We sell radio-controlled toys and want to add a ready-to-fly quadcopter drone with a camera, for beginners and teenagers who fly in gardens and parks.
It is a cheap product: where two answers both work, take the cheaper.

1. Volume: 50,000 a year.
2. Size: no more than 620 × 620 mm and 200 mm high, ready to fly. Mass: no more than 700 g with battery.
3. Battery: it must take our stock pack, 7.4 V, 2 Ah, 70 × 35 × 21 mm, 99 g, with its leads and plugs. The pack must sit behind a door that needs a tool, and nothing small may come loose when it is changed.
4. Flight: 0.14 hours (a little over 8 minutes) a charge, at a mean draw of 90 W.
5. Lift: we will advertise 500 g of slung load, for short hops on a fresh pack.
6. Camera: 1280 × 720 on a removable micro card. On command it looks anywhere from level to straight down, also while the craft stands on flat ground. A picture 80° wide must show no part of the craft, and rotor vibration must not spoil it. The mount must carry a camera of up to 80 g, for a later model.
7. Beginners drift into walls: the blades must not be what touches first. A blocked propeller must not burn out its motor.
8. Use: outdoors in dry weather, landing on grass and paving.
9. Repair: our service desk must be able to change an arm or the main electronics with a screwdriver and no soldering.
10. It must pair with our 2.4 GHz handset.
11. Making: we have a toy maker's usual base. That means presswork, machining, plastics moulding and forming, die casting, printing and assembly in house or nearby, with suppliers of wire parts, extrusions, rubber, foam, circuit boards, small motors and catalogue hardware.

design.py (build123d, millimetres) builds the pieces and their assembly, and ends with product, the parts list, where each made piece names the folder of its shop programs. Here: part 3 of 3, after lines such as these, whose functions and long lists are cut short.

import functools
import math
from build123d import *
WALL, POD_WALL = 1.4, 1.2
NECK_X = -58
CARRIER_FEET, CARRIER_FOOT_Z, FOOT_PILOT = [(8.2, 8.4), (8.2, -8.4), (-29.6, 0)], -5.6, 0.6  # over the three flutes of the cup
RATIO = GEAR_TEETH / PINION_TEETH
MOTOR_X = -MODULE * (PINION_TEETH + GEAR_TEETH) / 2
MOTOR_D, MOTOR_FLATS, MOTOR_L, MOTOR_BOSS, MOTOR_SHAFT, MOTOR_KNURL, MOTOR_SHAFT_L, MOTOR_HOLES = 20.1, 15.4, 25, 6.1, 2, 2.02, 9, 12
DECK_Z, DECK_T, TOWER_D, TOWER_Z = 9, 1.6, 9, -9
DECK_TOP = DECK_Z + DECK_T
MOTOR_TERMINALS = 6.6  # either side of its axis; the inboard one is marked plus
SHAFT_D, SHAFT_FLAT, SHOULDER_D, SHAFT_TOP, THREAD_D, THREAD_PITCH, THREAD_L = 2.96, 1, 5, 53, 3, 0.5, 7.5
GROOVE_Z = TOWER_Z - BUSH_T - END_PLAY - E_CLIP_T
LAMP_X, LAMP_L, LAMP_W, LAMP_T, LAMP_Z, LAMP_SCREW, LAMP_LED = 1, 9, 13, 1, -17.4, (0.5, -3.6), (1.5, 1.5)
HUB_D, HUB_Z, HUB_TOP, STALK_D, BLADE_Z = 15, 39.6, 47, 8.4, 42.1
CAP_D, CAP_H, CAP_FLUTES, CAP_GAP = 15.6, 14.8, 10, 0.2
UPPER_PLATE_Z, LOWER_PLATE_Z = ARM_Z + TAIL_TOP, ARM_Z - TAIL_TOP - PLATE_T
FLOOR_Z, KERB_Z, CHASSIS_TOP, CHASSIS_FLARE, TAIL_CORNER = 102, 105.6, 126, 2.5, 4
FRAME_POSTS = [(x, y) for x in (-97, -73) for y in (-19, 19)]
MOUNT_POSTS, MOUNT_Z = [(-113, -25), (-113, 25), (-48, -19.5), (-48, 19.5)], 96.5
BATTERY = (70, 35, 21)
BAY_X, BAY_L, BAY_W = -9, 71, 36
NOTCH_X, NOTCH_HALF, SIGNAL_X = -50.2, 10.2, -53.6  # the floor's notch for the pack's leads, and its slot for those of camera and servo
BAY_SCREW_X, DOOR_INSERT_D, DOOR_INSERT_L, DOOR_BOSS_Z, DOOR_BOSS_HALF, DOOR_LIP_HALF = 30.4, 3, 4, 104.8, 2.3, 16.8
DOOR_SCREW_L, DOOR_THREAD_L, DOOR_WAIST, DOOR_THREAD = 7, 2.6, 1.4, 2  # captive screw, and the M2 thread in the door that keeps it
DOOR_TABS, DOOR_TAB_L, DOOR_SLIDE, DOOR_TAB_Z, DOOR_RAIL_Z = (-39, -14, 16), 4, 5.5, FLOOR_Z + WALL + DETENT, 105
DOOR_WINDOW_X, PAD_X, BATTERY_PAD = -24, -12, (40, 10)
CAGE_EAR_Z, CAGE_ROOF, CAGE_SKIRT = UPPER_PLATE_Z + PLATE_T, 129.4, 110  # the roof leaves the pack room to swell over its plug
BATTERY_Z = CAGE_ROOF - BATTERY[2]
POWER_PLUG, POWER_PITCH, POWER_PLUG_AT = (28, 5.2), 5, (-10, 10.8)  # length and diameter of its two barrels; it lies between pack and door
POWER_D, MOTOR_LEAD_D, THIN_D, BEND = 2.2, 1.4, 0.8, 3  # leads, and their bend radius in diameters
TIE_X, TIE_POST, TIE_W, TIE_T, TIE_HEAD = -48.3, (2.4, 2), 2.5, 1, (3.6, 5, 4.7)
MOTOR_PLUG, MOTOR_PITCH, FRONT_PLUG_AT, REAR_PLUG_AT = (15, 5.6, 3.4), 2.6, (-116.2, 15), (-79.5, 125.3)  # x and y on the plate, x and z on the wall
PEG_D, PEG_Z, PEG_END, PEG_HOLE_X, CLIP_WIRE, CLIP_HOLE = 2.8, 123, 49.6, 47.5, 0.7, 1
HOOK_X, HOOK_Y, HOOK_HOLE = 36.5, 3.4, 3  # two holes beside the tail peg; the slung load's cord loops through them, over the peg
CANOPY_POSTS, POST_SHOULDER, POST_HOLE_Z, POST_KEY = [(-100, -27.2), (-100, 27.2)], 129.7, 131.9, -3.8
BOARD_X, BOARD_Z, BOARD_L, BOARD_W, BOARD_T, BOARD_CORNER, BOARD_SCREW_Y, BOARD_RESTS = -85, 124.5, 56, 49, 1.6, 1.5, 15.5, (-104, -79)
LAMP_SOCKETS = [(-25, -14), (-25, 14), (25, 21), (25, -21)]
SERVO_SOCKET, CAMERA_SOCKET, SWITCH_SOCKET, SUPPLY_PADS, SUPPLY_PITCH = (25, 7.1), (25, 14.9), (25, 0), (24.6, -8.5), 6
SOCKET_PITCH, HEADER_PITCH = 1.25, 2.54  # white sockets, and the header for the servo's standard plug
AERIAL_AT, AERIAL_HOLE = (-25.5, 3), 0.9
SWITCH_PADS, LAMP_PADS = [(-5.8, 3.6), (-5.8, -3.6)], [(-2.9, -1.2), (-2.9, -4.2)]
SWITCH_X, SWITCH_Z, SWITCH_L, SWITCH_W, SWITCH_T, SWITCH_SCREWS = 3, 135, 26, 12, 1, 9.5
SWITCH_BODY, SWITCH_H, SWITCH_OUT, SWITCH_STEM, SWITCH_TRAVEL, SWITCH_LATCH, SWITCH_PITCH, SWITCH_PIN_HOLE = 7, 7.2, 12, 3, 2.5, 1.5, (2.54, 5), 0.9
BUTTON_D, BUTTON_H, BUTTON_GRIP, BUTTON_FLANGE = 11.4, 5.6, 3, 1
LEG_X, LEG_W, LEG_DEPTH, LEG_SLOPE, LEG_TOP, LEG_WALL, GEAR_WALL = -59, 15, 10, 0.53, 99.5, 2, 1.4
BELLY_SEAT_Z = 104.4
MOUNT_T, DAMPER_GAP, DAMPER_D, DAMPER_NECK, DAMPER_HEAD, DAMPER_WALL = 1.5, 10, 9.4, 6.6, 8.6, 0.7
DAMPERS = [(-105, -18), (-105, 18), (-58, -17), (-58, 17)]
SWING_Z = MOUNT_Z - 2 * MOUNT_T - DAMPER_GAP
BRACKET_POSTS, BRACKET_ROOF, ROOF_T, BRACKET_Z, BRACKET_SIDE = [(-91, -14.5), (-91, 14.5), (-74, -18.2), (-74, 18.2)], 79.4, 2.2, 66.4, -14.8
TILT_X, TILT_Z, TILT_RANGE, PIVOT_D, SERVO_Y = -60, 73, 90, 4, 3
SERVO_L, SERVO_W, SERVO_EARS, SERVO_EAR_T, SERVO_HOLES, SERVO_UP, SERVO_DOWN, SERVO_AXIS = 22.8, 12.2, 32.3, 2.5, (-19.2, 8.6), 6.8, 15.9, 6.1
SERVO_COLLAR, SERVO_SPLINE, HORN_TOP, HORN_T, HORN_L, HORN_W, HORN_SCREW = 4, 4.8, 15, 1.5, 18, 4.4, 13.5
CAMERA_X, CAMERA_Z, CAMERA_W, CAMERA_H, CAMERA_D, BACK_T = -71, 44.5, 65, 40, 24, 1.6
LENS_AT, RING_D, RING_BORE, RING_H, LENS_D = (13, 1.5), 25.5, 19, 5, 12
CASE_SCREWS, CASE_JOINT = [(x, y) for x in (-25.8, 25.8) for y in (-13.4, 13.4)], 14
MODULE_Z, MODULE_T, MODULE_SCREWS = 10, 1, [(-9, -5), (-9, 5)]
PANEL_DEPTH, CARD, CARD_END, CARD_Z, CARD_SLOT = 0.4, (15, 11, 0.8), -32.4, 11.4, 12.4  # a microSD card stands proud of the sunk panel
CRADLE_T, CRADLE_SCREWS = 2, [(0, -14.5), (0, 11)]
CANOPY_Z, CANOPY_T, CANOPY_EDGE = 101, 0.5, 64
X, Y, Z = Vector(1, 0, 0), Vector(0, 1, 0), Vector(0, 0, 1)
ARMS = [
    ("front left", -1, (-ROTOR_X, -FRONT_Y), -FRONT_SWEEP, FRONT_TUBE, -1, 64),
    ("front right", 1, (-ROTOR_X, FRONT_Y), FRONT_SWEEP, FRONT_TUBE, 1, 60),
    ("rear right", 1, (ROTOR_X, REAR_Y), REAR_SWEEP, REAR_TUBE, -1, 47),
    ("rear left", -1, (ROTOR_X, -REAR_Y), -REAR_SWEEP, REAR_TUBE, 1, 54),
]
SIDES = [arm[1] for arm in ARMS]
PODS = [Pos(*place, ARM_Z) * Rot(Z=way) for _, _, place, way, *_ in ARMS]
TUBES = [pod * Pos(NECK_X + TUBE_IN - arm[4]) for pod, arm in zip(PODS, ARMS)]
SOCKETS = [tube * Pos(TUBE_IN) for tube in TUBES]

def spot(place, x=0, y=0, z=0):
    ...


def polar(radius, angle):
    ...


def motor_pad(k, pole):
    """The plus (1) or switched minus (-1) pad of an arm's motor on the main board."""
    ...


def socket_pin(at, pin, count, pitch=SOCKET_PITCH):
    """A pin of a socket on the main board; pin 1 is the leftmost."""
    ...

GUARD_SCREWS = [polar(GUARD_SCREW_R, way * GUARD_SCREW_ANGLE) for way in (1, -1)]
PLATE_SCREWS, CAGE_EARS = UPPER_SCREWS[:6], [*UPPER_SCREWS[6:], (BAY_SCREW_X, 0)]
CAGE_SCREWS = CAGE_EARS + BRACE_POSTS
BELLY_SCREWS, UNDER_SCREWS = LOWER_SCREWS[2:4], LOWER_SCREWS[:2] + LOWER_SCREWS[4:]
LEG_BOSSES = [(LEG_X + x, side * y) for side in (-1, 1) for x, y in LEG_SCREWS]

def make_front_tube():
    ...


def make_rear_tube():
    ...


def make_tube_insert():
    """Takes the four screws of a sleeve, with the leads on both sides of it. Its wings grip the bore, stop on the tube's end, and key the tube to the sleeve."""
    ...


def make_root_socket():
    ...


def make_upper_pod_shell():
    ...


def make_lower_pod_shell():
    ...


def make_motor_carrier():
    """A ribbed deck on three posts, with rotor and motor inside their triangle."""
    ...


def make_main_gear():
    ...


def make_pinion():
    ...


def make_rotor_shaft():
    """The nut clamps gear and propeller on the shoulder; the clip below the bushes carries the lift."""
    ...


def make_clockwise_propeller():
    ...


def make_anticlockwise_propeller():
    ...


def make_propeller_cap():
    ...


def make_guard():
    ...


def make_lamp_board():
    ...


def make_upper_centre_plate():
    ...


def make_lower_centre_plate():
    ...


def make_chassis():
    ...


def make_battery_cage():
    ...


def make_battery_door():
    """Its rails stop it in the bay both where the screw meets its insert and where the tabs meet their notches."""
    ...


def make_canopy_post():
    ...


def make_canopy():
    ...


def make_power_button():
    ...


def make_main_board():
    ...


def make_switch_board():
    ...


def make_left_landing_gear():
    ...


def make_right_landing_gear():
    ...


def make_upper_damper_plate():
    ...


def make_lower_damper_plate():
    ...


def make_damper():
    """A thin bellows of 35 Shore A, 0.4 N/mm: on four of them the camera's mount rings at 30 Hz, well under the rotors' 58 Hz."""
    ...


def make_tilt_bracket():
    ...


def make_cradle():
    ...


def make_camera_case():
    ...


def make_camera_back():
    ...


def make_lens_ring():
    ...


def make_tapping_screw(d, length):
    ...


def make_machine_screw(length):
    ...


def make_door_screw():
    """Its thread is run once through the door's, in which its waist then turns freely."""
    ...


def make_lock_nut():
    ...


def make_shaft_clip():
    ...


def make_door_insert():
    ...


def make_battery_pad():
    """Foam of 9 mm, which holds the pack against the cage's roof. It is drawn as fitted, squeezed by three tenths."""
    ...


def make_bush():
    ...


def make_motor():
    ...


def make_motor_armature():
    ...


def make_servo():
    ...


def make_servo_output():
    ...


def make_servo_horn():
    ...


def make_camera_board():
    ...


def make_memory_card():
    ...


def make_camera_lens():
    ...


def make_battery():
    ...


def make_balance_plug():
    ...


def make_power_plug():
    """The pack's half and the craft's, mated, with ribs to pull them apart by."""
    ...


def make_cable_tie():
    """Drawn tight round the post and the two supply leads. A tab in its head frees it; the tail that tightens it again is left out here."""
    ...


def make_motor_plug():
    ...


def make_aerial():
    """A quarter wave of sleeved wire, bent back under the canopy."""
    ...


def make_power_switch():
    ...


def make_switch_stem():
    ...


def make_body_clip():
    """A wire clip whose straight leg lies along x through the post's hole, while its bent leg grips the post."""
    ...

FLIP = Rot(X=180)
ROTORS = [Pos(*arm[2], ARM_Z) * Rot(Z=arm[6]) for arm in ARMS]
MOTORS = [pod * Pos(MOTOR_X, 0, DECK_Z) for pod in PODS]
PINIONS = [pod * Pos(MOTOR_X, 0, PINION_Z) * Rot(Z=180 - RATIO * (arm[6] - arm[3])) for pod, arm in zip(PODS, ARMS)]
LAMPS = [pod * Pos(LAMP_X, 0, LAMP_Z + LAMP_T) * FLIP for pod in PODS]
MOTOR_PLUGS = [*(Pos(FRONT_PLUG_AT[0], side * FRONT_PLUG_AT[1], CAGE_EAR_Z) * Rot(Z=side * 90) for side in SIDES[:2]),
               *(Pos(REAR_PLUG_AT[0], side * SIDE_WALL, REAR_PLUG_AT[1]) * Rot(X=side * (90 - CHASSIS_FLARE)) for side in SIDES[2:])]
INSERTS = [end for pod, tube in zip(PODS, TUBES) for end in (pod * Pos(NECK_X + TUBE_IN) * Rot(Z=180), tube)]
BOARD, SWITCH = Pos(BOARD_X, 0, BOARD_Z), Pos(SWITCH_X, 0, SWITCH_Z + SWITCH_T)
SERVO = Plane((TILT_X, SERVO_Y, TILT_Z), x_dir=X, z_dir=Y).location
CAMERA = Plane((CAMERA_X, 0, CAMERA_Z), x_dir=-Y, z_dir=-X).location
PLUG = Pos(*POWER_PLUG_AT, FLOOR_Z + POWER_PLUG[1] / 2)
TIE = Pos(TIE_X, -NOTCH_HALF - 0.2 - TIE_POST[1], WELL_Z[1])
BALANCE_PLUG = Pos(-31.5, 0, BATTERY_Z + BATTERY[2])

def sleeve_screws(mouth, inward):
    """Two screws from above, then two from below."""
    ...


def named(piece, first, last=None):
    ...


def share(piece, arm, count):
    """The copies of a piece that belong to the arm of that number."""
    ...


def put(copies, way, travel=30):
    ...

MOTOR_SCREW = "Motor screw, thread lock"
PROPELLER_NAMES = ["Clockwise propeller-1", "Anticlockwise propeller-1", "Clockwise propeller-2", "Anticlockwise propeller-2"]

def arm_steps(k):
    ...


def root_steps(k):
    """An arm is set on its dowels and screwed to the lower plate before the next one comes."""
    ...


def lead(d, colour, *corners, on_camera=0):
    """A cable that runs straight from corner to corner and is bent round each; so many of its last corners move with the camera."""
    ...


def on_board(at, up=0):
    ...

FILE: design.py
def arm_leads(k):
    """Plus on its marked terminal turns a motor clockwise and its rotor anticlockwise, so the two clockwise arms have red and black crossed at the motor."""
    pod, socket, plug, side, sense, front, leads = PODS[k], SOCKETS[k], MOTOR_PLUGS[k], SIDES[k], ARMS[k][5], k < 2, []
    end, high = MOTOR_PLUG[0] / 2, MOTOR_PLUG[2] / 2 - 0.2
    for colour, pole in (("red", 1), ("black", -1)):
        way = pole * sense  # 1 on the lead that goes to the marked terminal
        z, across, pad = 2.6 - way * 0.8, way * MOTOR_PITCH / 2 * (-side if front else side), motor_pad(k, pole)
        in_pod = [(MOTOR_X - way * MOTOR_TERMINALS, -1, -18), (MOTOR_X - way * 1.4, -8.9, -18), (MOTOR_X - way * 1.4 - 2, -9.6, 1 - way * 0.8), (-25, -9.2, z), (-36, -3.1, z)]
        root = [spot(socket, -20, -2.4, z + 0.3), spot(plug, end + 3, across, high)] if front else [spot(socket, -19.4, -2.4, z + 0.3), spot(socket, -25, way * 1.3, 9.6 - way), spot(plug, end + 12, across, high)]
        leads.append(lead(MOTOR_LEAD_D, colour, *(spot(pod, *at) for at in in_pod), spot(socket, -15, -3.1, z), *root, spot(plug, end, across, high)))
        turn = spot(plug, -end - (4.5 if front else 5.5 - way), across, high)
        over = Vector(turn.X, turn.Y, 136) if front else Vector(turn.X, side * (19.2 + way * 1.2), 132.2 - way * 0.9)
        leads.append(lead(MOTOR_LEAD_D, colour, spot(plug, -end, across, high), turn, over, Vector(*tuple(on_board(pad))[:2], over.Z), on_board(pad)))
    for colour, pin in (("red", 1), ("black", 2)):  # pin 1 of a lamp's socket is plus, as is the first pad of its board
        way, start, pin_at = 3 - 2 * pin, spot(Pos(LAMP_X) * FLIP, *LAMP_PADS[pin - 1]), socket_pin(LAMP_SOCKETS[k], pin, 2)
        z = 2.4 - way * 0.5
        in_pod = [(start.X, start.Y, LAMP_Z + LAMP_T), (start.X, start.Y, -13.8), (-4.5 - way, 9, -12.6), (-22, 9.6, z), (-27, 8, z), (-36, 2.9, z)]
        top = on_board(pin_at, 7.2 - way * 0.6)
        leads.append(lead(THIN_D, colour, *(spot(pod, *at) for at in in_pod), spot(socket, -15, 2.9, z), spot(socket, -20 - way * 0.3, 2.4, z), spot(socket, -24.4, 2.4 + way * 0.5, 10.6 - way),
                          top, on_board(pin_at)))
    return leads


def body_leads():
    leads, pack_x, pack_top, (plug_x, plug_y), bend = [], BAY_X - BATTERY[0] / 2, BATTERY_Z + BATTERY[2], POWER_PLUG_AT, BEND * POWER_D + 0.1
    under, end = spot(PLUG).Z, POWER_PLUG[0] / 2
    for colour, way in (("red", 1), ("black", -1)):  # the board's pair is tied to the cage and runs round the foam pad, so that the plug comes out of the bay into the hand
        pad, y, pole = on_board((SUPPLY_PADS[0], SUPPLY_PADS[1] + way * SUPPLY_PITCH / 2)), way * 1.15 - 7.9, plug_y - way * POWER_PITCH / 2
        top, turn = pad.Z + bend + 4.4, PAD_X + BATTERY_PAD[0] / 2 + bend + 1.2 - way * 1.2
        leads.append(lead(POWER_D, colour, pad, (pad.X - 5.6, pad.Y, top), (TIE_X, y, top), (TIE_X, y, under), (turn, y, under), (turn, pole, under), (plug_x + end, pole, under)))
        y = 7 - way * 1.4
        leads.append(lead(POWER_D, colour, (pack_x, y, pack_top - 6), (pack_x - 3, y, pack_top - 9.5), (pack_x - 3, y, under), (pack_x + 7, y, under), (plug_x - end - 3, pole, under), (plug_x - end, pole, under)))
    for colour, pin in (("red", 2), ("white", 1)):
        start, at = spot(SWITCH, *SWITCH_PADS[2 - pin]), socket_pin(SWITCH_SOCKET, pin, 2)
        leads.append(lead(1, colour, start, start + Z * 3.9, (-22, at[1] * 2, SWITCH_Z + 0.4), on_board(at, 8), on_board(at)))
    for pin, (balance, servo, camera) in enumerate((("black", "brown", "black"), ("white", "red", "red"), ("red", "orange", "green")), 1):
        s, cell = pin - 2, spot(BALANCE_PLUG, -3.8, 2.5 * (pin - 2), 2)
        leads.append(lead(THIN_D, balance, (cell.X - 3.3, cell.Y - 6.4, pack_top), cell - X * 2.4, cell))
        at, servo_end = socket_pin(SERVO_SOCKET, pin, 3, HEADER_PITCH), spot(SERVO, SERVO_AXIS, -s, 4 - SERVO_DOWN)
        leads.append(lead(THIN_D, servo, on_board(at), on_board(at, 19.4), (SIGNAL_X, s + 4.4, on_board(at, 19.4).Z), (SIGNAL_X, s + 1, 124), (SIGNAL_X, s - 3, 93), (-45.6, s - 8.9, 84),
                          (-45.6 - s, servo_end.Y, servo_end.Z), servo_end))
        # The camera's lead passes close under the tilt axis, and slackens as the camera tilts down
        at, top = socket_pin(CAMERA_SOCKET, pin, 3), CAMERA_H / 2 + 1.4
        leads.append(lead(THIN_D, camera, on_board(at), on_board(at, 8), (SIGNAL_X, s + 11, on_board(at, 8).Z), (SIGNAL_X, s + 7, 124), (SIGNAL_X, s + 4, 93), (-45.6, s, 84), (-45.6, s, 66),
                          spot(CAMERA, -s, top, 4.2), spot(CAMERA, -s, top - 6, 4.2), spot(CAMERA, 4 - s, 8.5, MODULE_Z - 1.5), on_camera=3))
    return leads


if __name__ == "__main__":
    socket, upper_shell, lower_shell, carrier = make_root_socket(), make_upper_pod_shell(), make_lower_pod_shell(), make_motor_carrier()
    front_tube, rear_tube, guard, lamp = make_front_tube(), make_rear_tube(), make_guard(), make_lamp_board()
    motor, armature, pinion, gear, shaft, bush = make_motor(), make_motor_armature(), make_pinion(), make_main_gear(), make_rotor_shaft(), make_bush()
    clockwise, anticlockwise, cap = make_clockwise_propeller(), make_anticlockwise_propeller(), make_propeller_cap()
    post, clip, damper, motor_screw, motor_plug = make_canopy_post(), make_body_clip(), make_damper(), make_machine_screw(4), make_motor_plug()
    insert, shaft_clip, lock_nut = make_tube_insert(), make_shaft_clip(), make_lock_nut()
    screw5, screw6, screw8, small_screw = make_tapping_screw(2, 5), make_tapping_screw(2, 6), make_tapping_screw(2, 8), make_tapping_screw(1.7, 6)
    assembly = Compound(children=[
        Pos() * make_chassis(),  # Chassis-1
        Pos(Z=UPPER_PLATE_Z) * make_upper_centre_plate(),  # Upper centre plate-1
        Pos(Z=LOWER_PLATE_Z) * make_lower_centre_plate(),  # Lower centre plate-1
        Pos() * make_battery_cage(),  # Battery cage-1
        Pos() * make_battery_door(),  # Battery door-1
        Pos(PAD_X, 0, FLOOR_Z) * make_battery_pad(),  # Battery pad-1
        Pos(BAY_SCREW_X, 0, DOOR_BOSS_Z) * FLIP * make_door_insert(),  # Door insert-1
        Pos(Z=CANOPY_Z) * make_canopy(),  # Canopy-1
        *[Pos(x, y, CAGE_EAR_Z) * post for x, y in CANOPY_POSTS],  # Canopy post
        *[Pos(x, y, POST_HOLE_Z) * Rot(X=180 * (y < 0)) * clip for x, y in CANOPY_POSTS],  # Body clip
        Pos(PEG_HOLE_X, 0, PEG_Z) * Rot(Y=-90) * clip,  # Body clip-3
        BOARD * make_main_board(),  # Main board-1
        BOARD * Pos(*AERIAL_AT) * make_aerial(),  # Aerial-1
        SWITCH * Pos(Z=-SWITCH_T) * make_switch_board(),  # Switch board-1
        SWITCH * make_power_switch(),  # Power switch-1
        SWITCH * make_switch_stem(),  # Switch stem-1
        SWITCH * Pos(Z=SWITCH_OUT - BUTTON_GRIP) * make_power_button(),  # Power button-1
        Pos(BAY_X, 0, BATTERY_Z) * make_battery(),  # Battery-1
        BALANCE_PLUG * make_balance_plug(),  # Balance plug-1
        PLUG * make_power_plug(),  # Power plug-1
        TIE * make_cable_tie(),  # Cable tie-1
        *[place * socket for place in SOCKETS],  # Root socket
        *[place * front_tube for place in TUBES[:2]],  # Front tube
        *[place * rear_tube for place in TUBES[2:]],  # Rear tube
        *[place * insert for place in INSERTS],  # Tube insert
        *[pod * upper_shell for pod in PODS],  # Upper pod shell
        *[pod * lower_shell for pod in PODS],  # Lower pod shell
        *[pod * carrier for pod in PODS],  # Motor carrier
        *[pod * guard for pod in PODS],  # Guard
        *[place * lamp for place in LAMPS],  # Lamp board
        *[pod * place * bush for pod in PODS for place in (Pos(Z=DECK_TOP), Pos(Z=TOWER_Z) * FLIP)],  # Bush
        *[place * motor for place in MOTORS],  # Motor
        *[place * armature for place in MOTORS],  # Motor armature
        *[place * motor_plug for place in MOTOR_PLUGS],  # Motor plug
        *[place * pinion for place in PINIONS],  # Pinion
        *[rotor * gear for rotor in ROTORS],  # Main gear
        *[rotor * shaft for rotor in ROTORS],  # Rotor shaft
        *[pod * Pos(Z=GROOVE_Z) * Rot(Z=180) * shaft_clip for pod in PODS],  # Shaft clip
        *[rotor * clockwise for rotor in ROTORS[0::2]],  # Clockwise propeller
        *[rotor * anticlockwise for rotor in ROTORS[1::2]],  # Anticlockwise propeller
        *[rotor * Pos(Z=HUB_TOP) * lock_nut for rotor in ROTORS],  # Lock nut
        *[rotor * Pos(Z=HUB_TOP + CAP_GAP) * cap for rotor in ROTORS],  # Propeller cap
        Plane((LEG_X, 0, 0), x_dir=X, z_dir=-Y).location * make_left_landing_gear(),  # Left landing gear-1
        Plane((LEG_X, 0, 0), x_dir=-X, z_dir=Y).location * make_right_landing_gear(),  # Right landing gear-1
        Pos(Z=MOUNT_Z - MOUNT_T) * make_upper_damper_plate(),  # Upper damper plate-1
        Pos(Z=SWING_Z) * make_lower_damper_plate(),  # Lower damper plate-1
        *[Pos(x, y, MOUNT_Z - MOUNT_T - DAMPER_GAP / 2) * damper for x, y in DAMPERS],  # Damper
        Pos() * make_tilt_bracket(),  # Tilt bracket-1
        SERVO * make_servo(),  # Tilt servo-1
        SERVO * make_servo_output(),  # Servo output-1
        SERVO * make_servo_horn(),  # Servo horn-1
        CAMERA * make_cradle(),  # Cradle-1
        CAMERA * make_camera_case(),  # Camera case-1
        CAMERA * make_camera_back(),  # Camera back-1
        CAMERA * Pos(*LENS_AT, CAMERA_D) * make_lens_ring(),  # Lens ring-1
        CAMERA * make_camera_board(),  # Camera board-1
        CAMERA * make_camera_lens(),  # Camera lens-1
        CAMERA * Pos(CARD_END, 0, CARD_Z) * make_memory_card(),  # Memory card-1
        *[place * screw8 for pod in PODS for place in sleeve_screws(pod * Pos(NECK_X), 1)],  # Neck screw
        *[place * screw8 for mouth in SOCKETS for place in sleeve_screws(mouth, -1)],  # Socket screw
        *[place * Pos(way * MOTOR_HOLES / 2, 0, DECK_T) * motor_screw for place in MOTORS for way in (-1, 1)],  # Motor screw, thread lock
        *[pod * Pos(x, y, CARRIER_FOOT_Z - WALL) * FLIP * screw8 for pod in PODS for x, y in CARRIER_FEET],  # Carrier screw
        *[pod * Pos(x, y, -WALL) * FLIP * screw8 for pod in PODS for x, y in GUARD_SCREWS],  # Guard screw
        *[pod * Pos(*LAMP_SCREW, LAMP_Z + LAMP_T) * screw5 for pod in PODS],  # Lamp screw
        *[Pos(x, y, CAGE_EAR_Z) * screw6 for x, y in PLATE_SCREWS + FRAME_POSTS],  # Upper plate screw
        *[Pos(x, y, LOWER_PLATE_Z) * FLIP * screw6 for x, y in UNDER_SCREWS],  # Lower plate screw
        *[Pos(x, y, BELLY_SEAT_Z) * FLIP * screw8 for x, y in BELLY_SCREWS],  # Belly screw
        *[Pos(x, y, UPPER_PLATE_Z) * FLIP * screw6 for x, y in CANOPY_POSTS],  # Post screw
        *[Pos(x, y, CAGE_EAR_Z + WALL) * screw8 for x, y in CAGE_SCREWS],  # Cage screw
        *[BOARD * Pos(0, way * BOARD_SCREW_Y, BOARD_T) * screw6 for way in (-1, 1)],  # Board screw
        *[SWITCH * Pos(way * SWITCH_SCREWS) * screw5 for way in (-1, 1)],  # Switch screw
        Pos(BAY_SCREW_X, 0, FLOOR_Z - WALL) * FLIP * make_door_screw(),  # Door screw-1
        *[Pos(x, y, LEG_TOP) * FLIP * screw6 for x, y in LEG_BOSSES],  # Leg screw
        *[Pos(x, y, MOUNT_Z - MOUNT_T) * FLIP * screw6 for x, y in MOUNT_POSTS],  # Mount screw
        *[Pos(x, y, SWING_Z + MOUNT_T) * screw6 for x, y in BRACKET_POSTS],  # Bracket screw
        *[SERVO * Pos(x, 0, SERVO_EAR_T) * small_screw for x in SERVO_HOLES],  # Servo screw
        SERVO * Pos(0, HORN_SCREW, HORN_TOP) * small_screw,  # Horn screw-1
        *[CAMERA * Pos(x, y, -CRADLE_T) * FLIP * screw6 for x, y in CRADLE_SCREWS],  # Cradle screw
        *[CAMERA * Pos(x, y, CASE_JOINT - WALL) * FLIP * screw6 for x, y in CASE_SCREWS],  # Case screw
        *[CAMERA * Pos(x, y, MODULE_Z) * FLIP * screw6 for x, y in MODULE_SCREWS],  # Module screw
    ])

    made = {
        ("ABS", "#2a2a2d plastic"): ["Chassis", "Battery cage", "Battery door", "Root socket", "Tube insert", "Upper damper plate",
                                     "Lower damper plate", "Tilt bracket", "Cradle", "Camera case", "Camera back", "Propeller cap"],
        ("ABS", "#e9c31e plastic"): ["Upper pod shell", "Lower pod shell", "Power button"],
        ("PETG", "#f0bf26 plastic"): ["Canopy"],
        ("PP", "#2a2a2d plastic"): ["Guard"],
        ("PA6", "#38383b plastic"): ["Clockwise propeller", "Anticlockwise propeller"],
        ("PA6-GF30", "#2a2a2d plastic"): ["Motor carrier", "Left landing gear", "Right landing gear"],
        ("acetal (POM)", "white plastic"): ["Main gear"],
        ("PC", "clear"): ["Canopy post"],
        ("ABS", "chrome"): ["Lens ring"],
        ("silicone", "black rubber"): ["Damper"],
        ("aluminium 6063-T6", "black anodised"): ["Front tube", "Rear tube"],
        ("aluminium 5052-H32", "aluminium"): ["Upper centre plate", "Lower centre plate"],
        ("brass C360", "brass"): ["Pinion"],
        ("bolt steel 23MnB4", "steel"): ["Rotor shaft"],
        ("FR4", "blue plastic"): ["Main board"],
        ("FR4", "green plastic"): ["Switch board", "Lamp board"],
    }
    screws = {
        "TAPPING 2x5": ["Lamp", "Switch"], "TAPPING 2x8": ["Neck", "Socket", "Guard", "Carrier", "Cage", "Belly"], "TAPPING 1.7x6": ["Servo", "Horn"],
        "TAPPING 2x6": ["Upper plate", "Lower plate", "Post", "Board", "Leg", "Mount", "Bracket", "Cradle", "Case", "Module"],
    }
    MOTOR = "brushed DC motor 132, 7.4 V, 36000 rpm, 0.04 N m at stall, with knurled shaft and suppression capacitors"
    SERVO_UNIT, SWITCH_UNIT = "hobby servo micro 9 g, plastic gears, 0.15 N m, with 3-pole plug of 2.54 pitch", "PCB latching push switch 7 x 7, self-locking"
    PACK, CAMERA_UNIT = "lithium polymer battery pack 2S, 7.4 V, 2 Ah, 25 C, with balance plug", "camera module 2 MP, 720p, 5 V 1 W, with wide lens and micro card socket"
    pieces = {name: {"folder": name.lower().replace(" ", "_"), "material": material, "finish": finish} for (material, finish), names in made.items() for name in names}
    pieces |= {f"{use} screw": {"bought": size} for size, uses in screws.items() for use in uses}
    pieces |= {
        MOTOR_SCREW: {"bought": "ISO7045 M2x4"}, "Lock nut": {"bought": "ISO10511 M3"}, "Shaft clip": {"bought": "DIN6799 2.3"}, "Door insert": {"bought": "INSERT M2x4"},
        "Door screw": {"bought": "captive pan head screw M2 x 7, waisted shank", "material": "steel", "finish": "zinc steel", "grams": 0.2,
                       "threads": [{"male": True, "d": 2, "pitch": 0.4, "from": [0, 0, DOOR_THREAD_L - DOOR_SCREW_L], "to": [0, 0, -DOOR_SCREW_L]}]},
        "Battery pad": {"bought": "self-adhesive foam pad 40 x 10, from 9 mm sheet", "material": "foam", "finish": "black rubber", "grams": 0.3},
        "Cable tie": {"bought": "releasable cable tie 2.5 x 100, nylon", "material": "pa66", "finish": "natural white nylon", "grams": 0.2, "flexible": True},
        "Memory card": {"bought": "microSD memory card 15 x 11", "material": "epoxy", "finish": "grey plastic", "grams": 0.25},
        "Motor": {"bought": MOTOR, "material": "steel", "finish": "zinc steel", "grams": 14,
                  "threads": [{"male": False, "d": 2, "pitch": 0.4, "from": [x, 0, 0], "to": [x, 0, -3.2]} for x in (-MOTOR_HOLES / 2, MOTOR_HOLES / 2)]},
        "Motor armature": {"bought": MOTOR, "material": "steel", "finish": "steel", "grams": 6},
        "Bush": {"bought": "flanged sintered bush 3 x 6 x 4, flange 9 x 1.5", "material": "sintered bronze SINT-A50, oil-soaked", "finish": "bronze, brass-coloured", "grams": 0.91},
        "Tilt servo": {"bought": SERVO_UNIT, "material": "pa6, glass-filled", "finish": "black plastic", "grams": 8.3},
        "Servo output": {"bought": SERVO_UNIT, "material": "pom", "finish": "white plastic", "grams": 0.3},
        "Servo horn": {"bought": "single servo horn for a 21-tooth spline, with its centre screw", "material": "pom", "finish": "black plastic", "grams": 0.4},
        "Power switch": {"bought": SWITCH_UNIT, "material": "pa66", "finish": "black plastic", "grams": 0.62},

        "Switch stem": {"bought": SWITCH_UNIT, "material": "pom", "finish": "white plastic", "grams": 0.08},
        "Battery": {"bought": PACK, "material": "lithium polymer in shrink film", "finish": "blue plastic", "grams": 99},
        "Balance plug": {"bought": PACK, "material": "pa66", "finish": "white plastic", "grams": 0.4},
        "Power plug": {"bought": "two-pole keyed plug and socket, mated, 25 A", "material": "pa66", "finish": "red plastic", "grams": 3},
        "Motor plug": {"bought": "two-pole keyed plug and socket, mated, 6 A, with double-sided tape", "material": "pa66", "finish": "red plastic", "grams": 0.5},
        "Aerial": {"bought": "sleeved wire aerial, 2.4 GHz, 31 mm", "material": "copper", "finish": "grey plastic", "grams": 0.1},
        "Camera board": {"bought": CAMERA_UNIT, "material": "FR4", "finish": "blue plastic", "grams": 4},
        "Camera lens": {"bought": CAMERA_UNIT, "material": "glass", "finish": "black plastic", "grams": 3},
        "Body clip": {"bought": "R-shaped body clip, wire 0.7, for a 3 mm post", "material": "spring steel", "finish": "steel", "grams": 0.1, "flexible": True},
    }
    pieces["Canopy"]["flexible"] = True
    pieces["Battery door"]["threads"] = [{"male": False, "d": DOOR_THREAD, "pitch": 0.4, "from": [BAY_SCREW_X, 0, FLOOR_Z - WALL], "to": [BAY_SCREW_X, 0, FLOOR_Z]}]
    pieces["Rotor shaft"]["threads"] = [{"male": True, "d": THREAD_D, "pitch": THREAD_PITCH, "from": [0, 0, SHAFT_TOP - THREAD_L], "to": [0, 0, SHAFT_TOP]}]
    arms = [(k, arm[0], arm[5]) for k, arm in enumerate(ARMS, 1)]

    product = {
        "name": "Toy camera quadcopter drone",
        "yearly": 50000,
        "pieces": pieces,
        "bodies": {
            "frame": ["Chassis-1"],
            **{f"{name} rotor": [f"Rotor shaft-{k}", f"Shaft clip-{k}", f"Main gear-{k}", PROPELLER_NAMES[k - 1], f"Lock nut-{k}", f"Propeller cap-{k}"] for k, name, _ in arms},
            **{f"{name} armature": [f"Motor armature-{k}", f"Pinion-{k}"] for k, name, _ in arms},
            "camera": ["Cradle-1", "Camera case-1", "Camera back-1", "Lens ring-1", "Camera board-1", "Camera lens-1", "Memory card-1", "Servo output-1", "Servo horn-1", "Horn screw-1",
                       *named("Cradle screw", 1, 2), *named("Case screw", 1, 4), *named("Module screw", 1, 2)],
            "button": ["Switch stem-1", "Power button-1"],
        },
        "joins": [
            *([f"Pinion-{k}", f"Motor armature-{k}", "press"] for k, *_ in arms),
            *([f"Motor plug-{k}", "Upper centre plate-1" if k < 3 else "Chassis-1", "glue"] for k, *_ in arms),  # double-sided tape under the board's half
            *([f"Shaft clip-{k}", f"Rotor shaft-{k}", "snap"] for k, *_ in arms),
            *([f"Lock nut-{k}", f"Propeller cap-{k}", "glue"] for k, *_ in arms),
            *([bush, f"Motor carrier-{k}", "press"] for k, *_ in arms for bush in share("Bush", k, 2)),
            *([f"Damper-{k}", f"{plate} damper plate-1", "snap"] for k, *_ in arms for plate in ("Upper", "Lower")),
            ["Body clip-1", "Canopy post-1", "clamp"], ["Body clip-2", "Canopy post-2", "clamp"], ["Body clip-3", "Chassis-1", "clamp"],
            ["Aerial-1", "Main board-1", "solder"], ["Power switch-1", "Switch board-1", "solder"], ["Power button-1", "Switch stem-1", "press"],
            ["Servo horn-1", "Servo output-1", "press"],  # the horn sits on a spline, under its centre screw
            ["Door insert-1", "Chassis-1", "press"],  # the knurled insert is melted in
            ["Lens ring-1", "Camera case-1", "glue"], ["Camera lens-1", "Camera board-1", "glue"], ["Memory card-1", "Camera board-1", "rests"],
            ["Power plug-1", "Battery door-1", "rests"], ["Cable tie-1", "Battery cage-1", "tie"],
            ["Battery pad-1", "Battery door-1", "glue"],  # by its own adhesive
        ],
        "joints": [
            *({"name": f"{name} rotor", "type": "hinge", "on": "frame", "moves": f"{name} rotor", "at": list(spot(PODS[k - 1])), "axis": [0, 0, sense]} for k, name, sense in arms),
            *({"name": f"{name} motor", "type": "hinge", "on": "frame", "moves": f"{name} armature", "at": list(spot(MOTORS[k - 1])), "axis": [0, 0, sense]} for k, name, sense in arms),
            {"name": "camera tilt", "type": "hinge", "on": "frame", "moves": "camera", "at": [TILT_X, 0, TILT_Z], "axis": [0, -1, 0], "range": [0, TILT_RANGE]},
            {"name": "power button", "type": "slide", "on": "frame", "moves": "button", "at": list(spot(SWITCH, z=SWITCH_OUT)), "axis": [0, 0, -1], "range": [0, SWITCH_TRAVEL],
             "holds_by": ["Switch stem-1", "Power switch-1"]},
        ],
        "stops": [{"joint": "power button", "at": at, "between": ["Switch stem-1", "Power switch-1"]} for at in (0, SWITCH_TRAVEL)],
        "couples": [{"follows": f"{name} motor", "drive": f"{name} rotor", "ratio": -RATIO, "between": [f"Pinion-{k}", f"Main gear-{k}"]} for k, name, _ in arms],
        # A rotor turns 3,500 rpm in hover; at full throttle it turns 4,900 rpm and lifts 2.9 N, nearly half of the craft's weight.
        "drives": [
            *({"joint": f"{name} rotor", "by": [f"Motor-{k}", f"Motor armature-{k}"], "rated": 0.03, "peak": 0.06, "speed": 30000} for k, name, _ in arms),
            {"joint": "camera tilt", "by": ["Tilt servo-1", "Servo output-1"], "rated": 0.05, "peak": 0.15, "speed": 300},
        ],
        "tools": [
            # The most that the craft is sold to lift, on a full pack. It is slung from the tail peg, where it balances the nose: 2.64 N on each front rotor, 2.85 N on each rear one.
            {"on": "Chassis-1", "at": [HOOK_X, 0, PEG_Z], "payload_kg": 0.5},
            {"on": "Cradle-1", "at": list(spot(CAMERA, z=CAMERA_D / 2)), "payload_kg": 0.08},  # an action camera
        ],
        "balances": True,
        # Battery rail, 7.4 V, 8 A in hover and 19 A at full throttle: pack, power plug and two 2.2 mm leads to J1 of the main board, and its 25 A fuse F1.
        #   Up to the fuse the leads touch only plastic: they pass the plates inside the cage's well, and a tie takes their pull.
        #   The pack has no protection board: the processor measures its voltage, sounds the buzzer and stops the motors before it is empty.
        #   Four motors, 4.7 A each at full throttle: low-side transistors Q1 to Q4, pads J2 to J5, a keyed 6 A plug beside the board, a red and a black 1.4 mm lead through each tube.
        #   A blocked motor would draw 20 A. Shunts R17 to R20 and amplifiers U7 to U10 report each motor's current in every pulse: the processor
        #   shortens the pulses to hold it to 5.5 A, which is the drives' peak of 0.06 N m, and stops all four after 0.3 s at that limit.
        # Switched rail, 7.4 V, 0.8 A at most: from Q5, whose gate the power switch pulls down through the red and white lead at J12. Without it all drives stop.
        #   Four pod lamps, 8 mA each: Q6, sockets J6 to J9, a thin pair through each tube.
        # 5 V rail, 0.9 A at most, from the 2 A converter U4: tilt servo with its potentiometer (0.7 A blocked; header J10, three wires), camera (0.2 A; J11, three wires).
        # 3.3 V rail, 60 mA, from U5 on the switched rail: processor, inertial sensor, barometer, current amplifiers, buzzer, radio with its wire aerial at J13.
        "cables": [*(cable for k in range(4) for cable in arm_leads(k)), *body_leads()],
        "order": [
            *(step for k, *_ in arms for step in arm_steps(k)),
            {"group": "top plate", "steps": [{"put": ["Upper centre plate-1"]}, put(named("Canopy post", 1, 2), Z), put(named("Post screw", 1, 2), -Z)]},
            {"group": "airframe", "steps": [{"put": ["Lower centre plate-1"]}, *(step for k, *_ in arms for step in root_steps(k)), put("@top plate", Z), put(named("Upper plate screw", 1, 6), Z)]},
            # The board's halves of the motor and power plugs are soldered to it by their leads on the bench; in the craft all is plugged.
            {"group": "board", "steps": [{"put": ["Main board-1"]}, put("Aerial-1", Z)]},
            {"group": "switch", "steps": [{"put": ["Switch board-1"]}, put(["Power switch-1", "Switch stem-1"], Z), put("Power button-1", Z)]},
            {"group": "camera", "steps": [{"put": ["Camera case-1"]}, put("Lens ring-1", -X), put(["Camera board-1", "Camera lens-1"], X), put(named("Module screw", 1, 2), X),
                                          put("Camera back-1", X), put(named("Case screw", 1, 4), X), put("Memory card-1", Y), put("Cradle-1", X), put(named("Cradle screw", 1, 2), X)]},
            {"group": "mount", "steps": [{"put": ["Tilt bracket-1"]}, {"put": ["Tilt servo-1", "Servo output-1"], "path": [[0, 1, 0], [0, 0, -30]]}, put(named("Servo screw", 1, 2), Y),
                                         {"put": ["@camera"], "path": [[0, -3.2, 0], [0, 0, -30]]}, put("Servo horn-1", Y), put("Horn screw-1", Y),
                                         put("Lower damper plate-1", Z), put(named("Bracket screw", 1, 4), Z), put(named("Damper", 1, 4), Z), put("Upper damper plate-1", Z)]},
            {"group": "door", "steps": [{"put": ["Battery door-1"]}, put("Battery pad-1", Z)]},
            {"put": ["Chassis-1"]}, put("Door insert-1", -Z), put("@airframe", Z, 60), put(named("Upper plate screw", 7, 10), Z), put(named("Belly screw", 1, 2), -Z),
            put("Battery cage-1", Z), put(named("Cage screw", 1, len(CAGE_SCREWS)), Z), put("@switch", Z), put(named("Switch screw", 1, 2), Z),
            put("@board", Z), put(named("Board screw", 1, 2), Z), put(named("Motor plug", 1, 4), Z), {"put": ["Cable tie-1"], "in_place": "tied"},
            put(["Left landing gear-1", "Right landing gear-1"], -Z), put(named("Leg screw", 1, 8), -Z), put("@mount", -Z, 100), put(named("Mount screw", 1, 4), -Z),
            put(["Battery-1", "Balance plug-1"], -Z, 35), put("Power plug-1", -Z), {"put": ["@door"], "path": [[DOOR_SLIDE, 0, 0], [0, 0, -15]]}, put("Door screw-1", -Z),
            put("Canopy-1", Z, 60), put(named("Body clip", 1, 2), X, 12), put("Body clip-3", Z, 25),
            *(put(f"Guard-{k}", Vector(*polar(1, ARMS[k - 1][3]))) for k, *_ in arms), put(named("Guard screw", 1, 8), -Z),
            put(PROPELLER_NAMES, Z, 35), *(put(f"@cap {k}", Z) for k, *_ in arms),
        ],
        "show": [
            {"move": {"power button": SWITCH_TRAVEL}, "seconds": 0.3}, {"move": {"power button": SWITCH_LATCH}, "seconds": 0.3},
            *({"move": {"camera tilt": tilt, **{f"{name} rotor": 360 * turns for _, name, _ in arms}}, "seconds": seconds, "steady": True}
              for tilt, turns, seconds in ((0, 1, 1), (TILT_RANGE, 5, 2.2), (0, 9, 2.2))),
        ],
        "spec": {"grams": 550, "size": [538, 557, 175], "volts": 7.4, "watts": 90, "run_hours": 0.14, "use": "toy, outdoor"},
    }
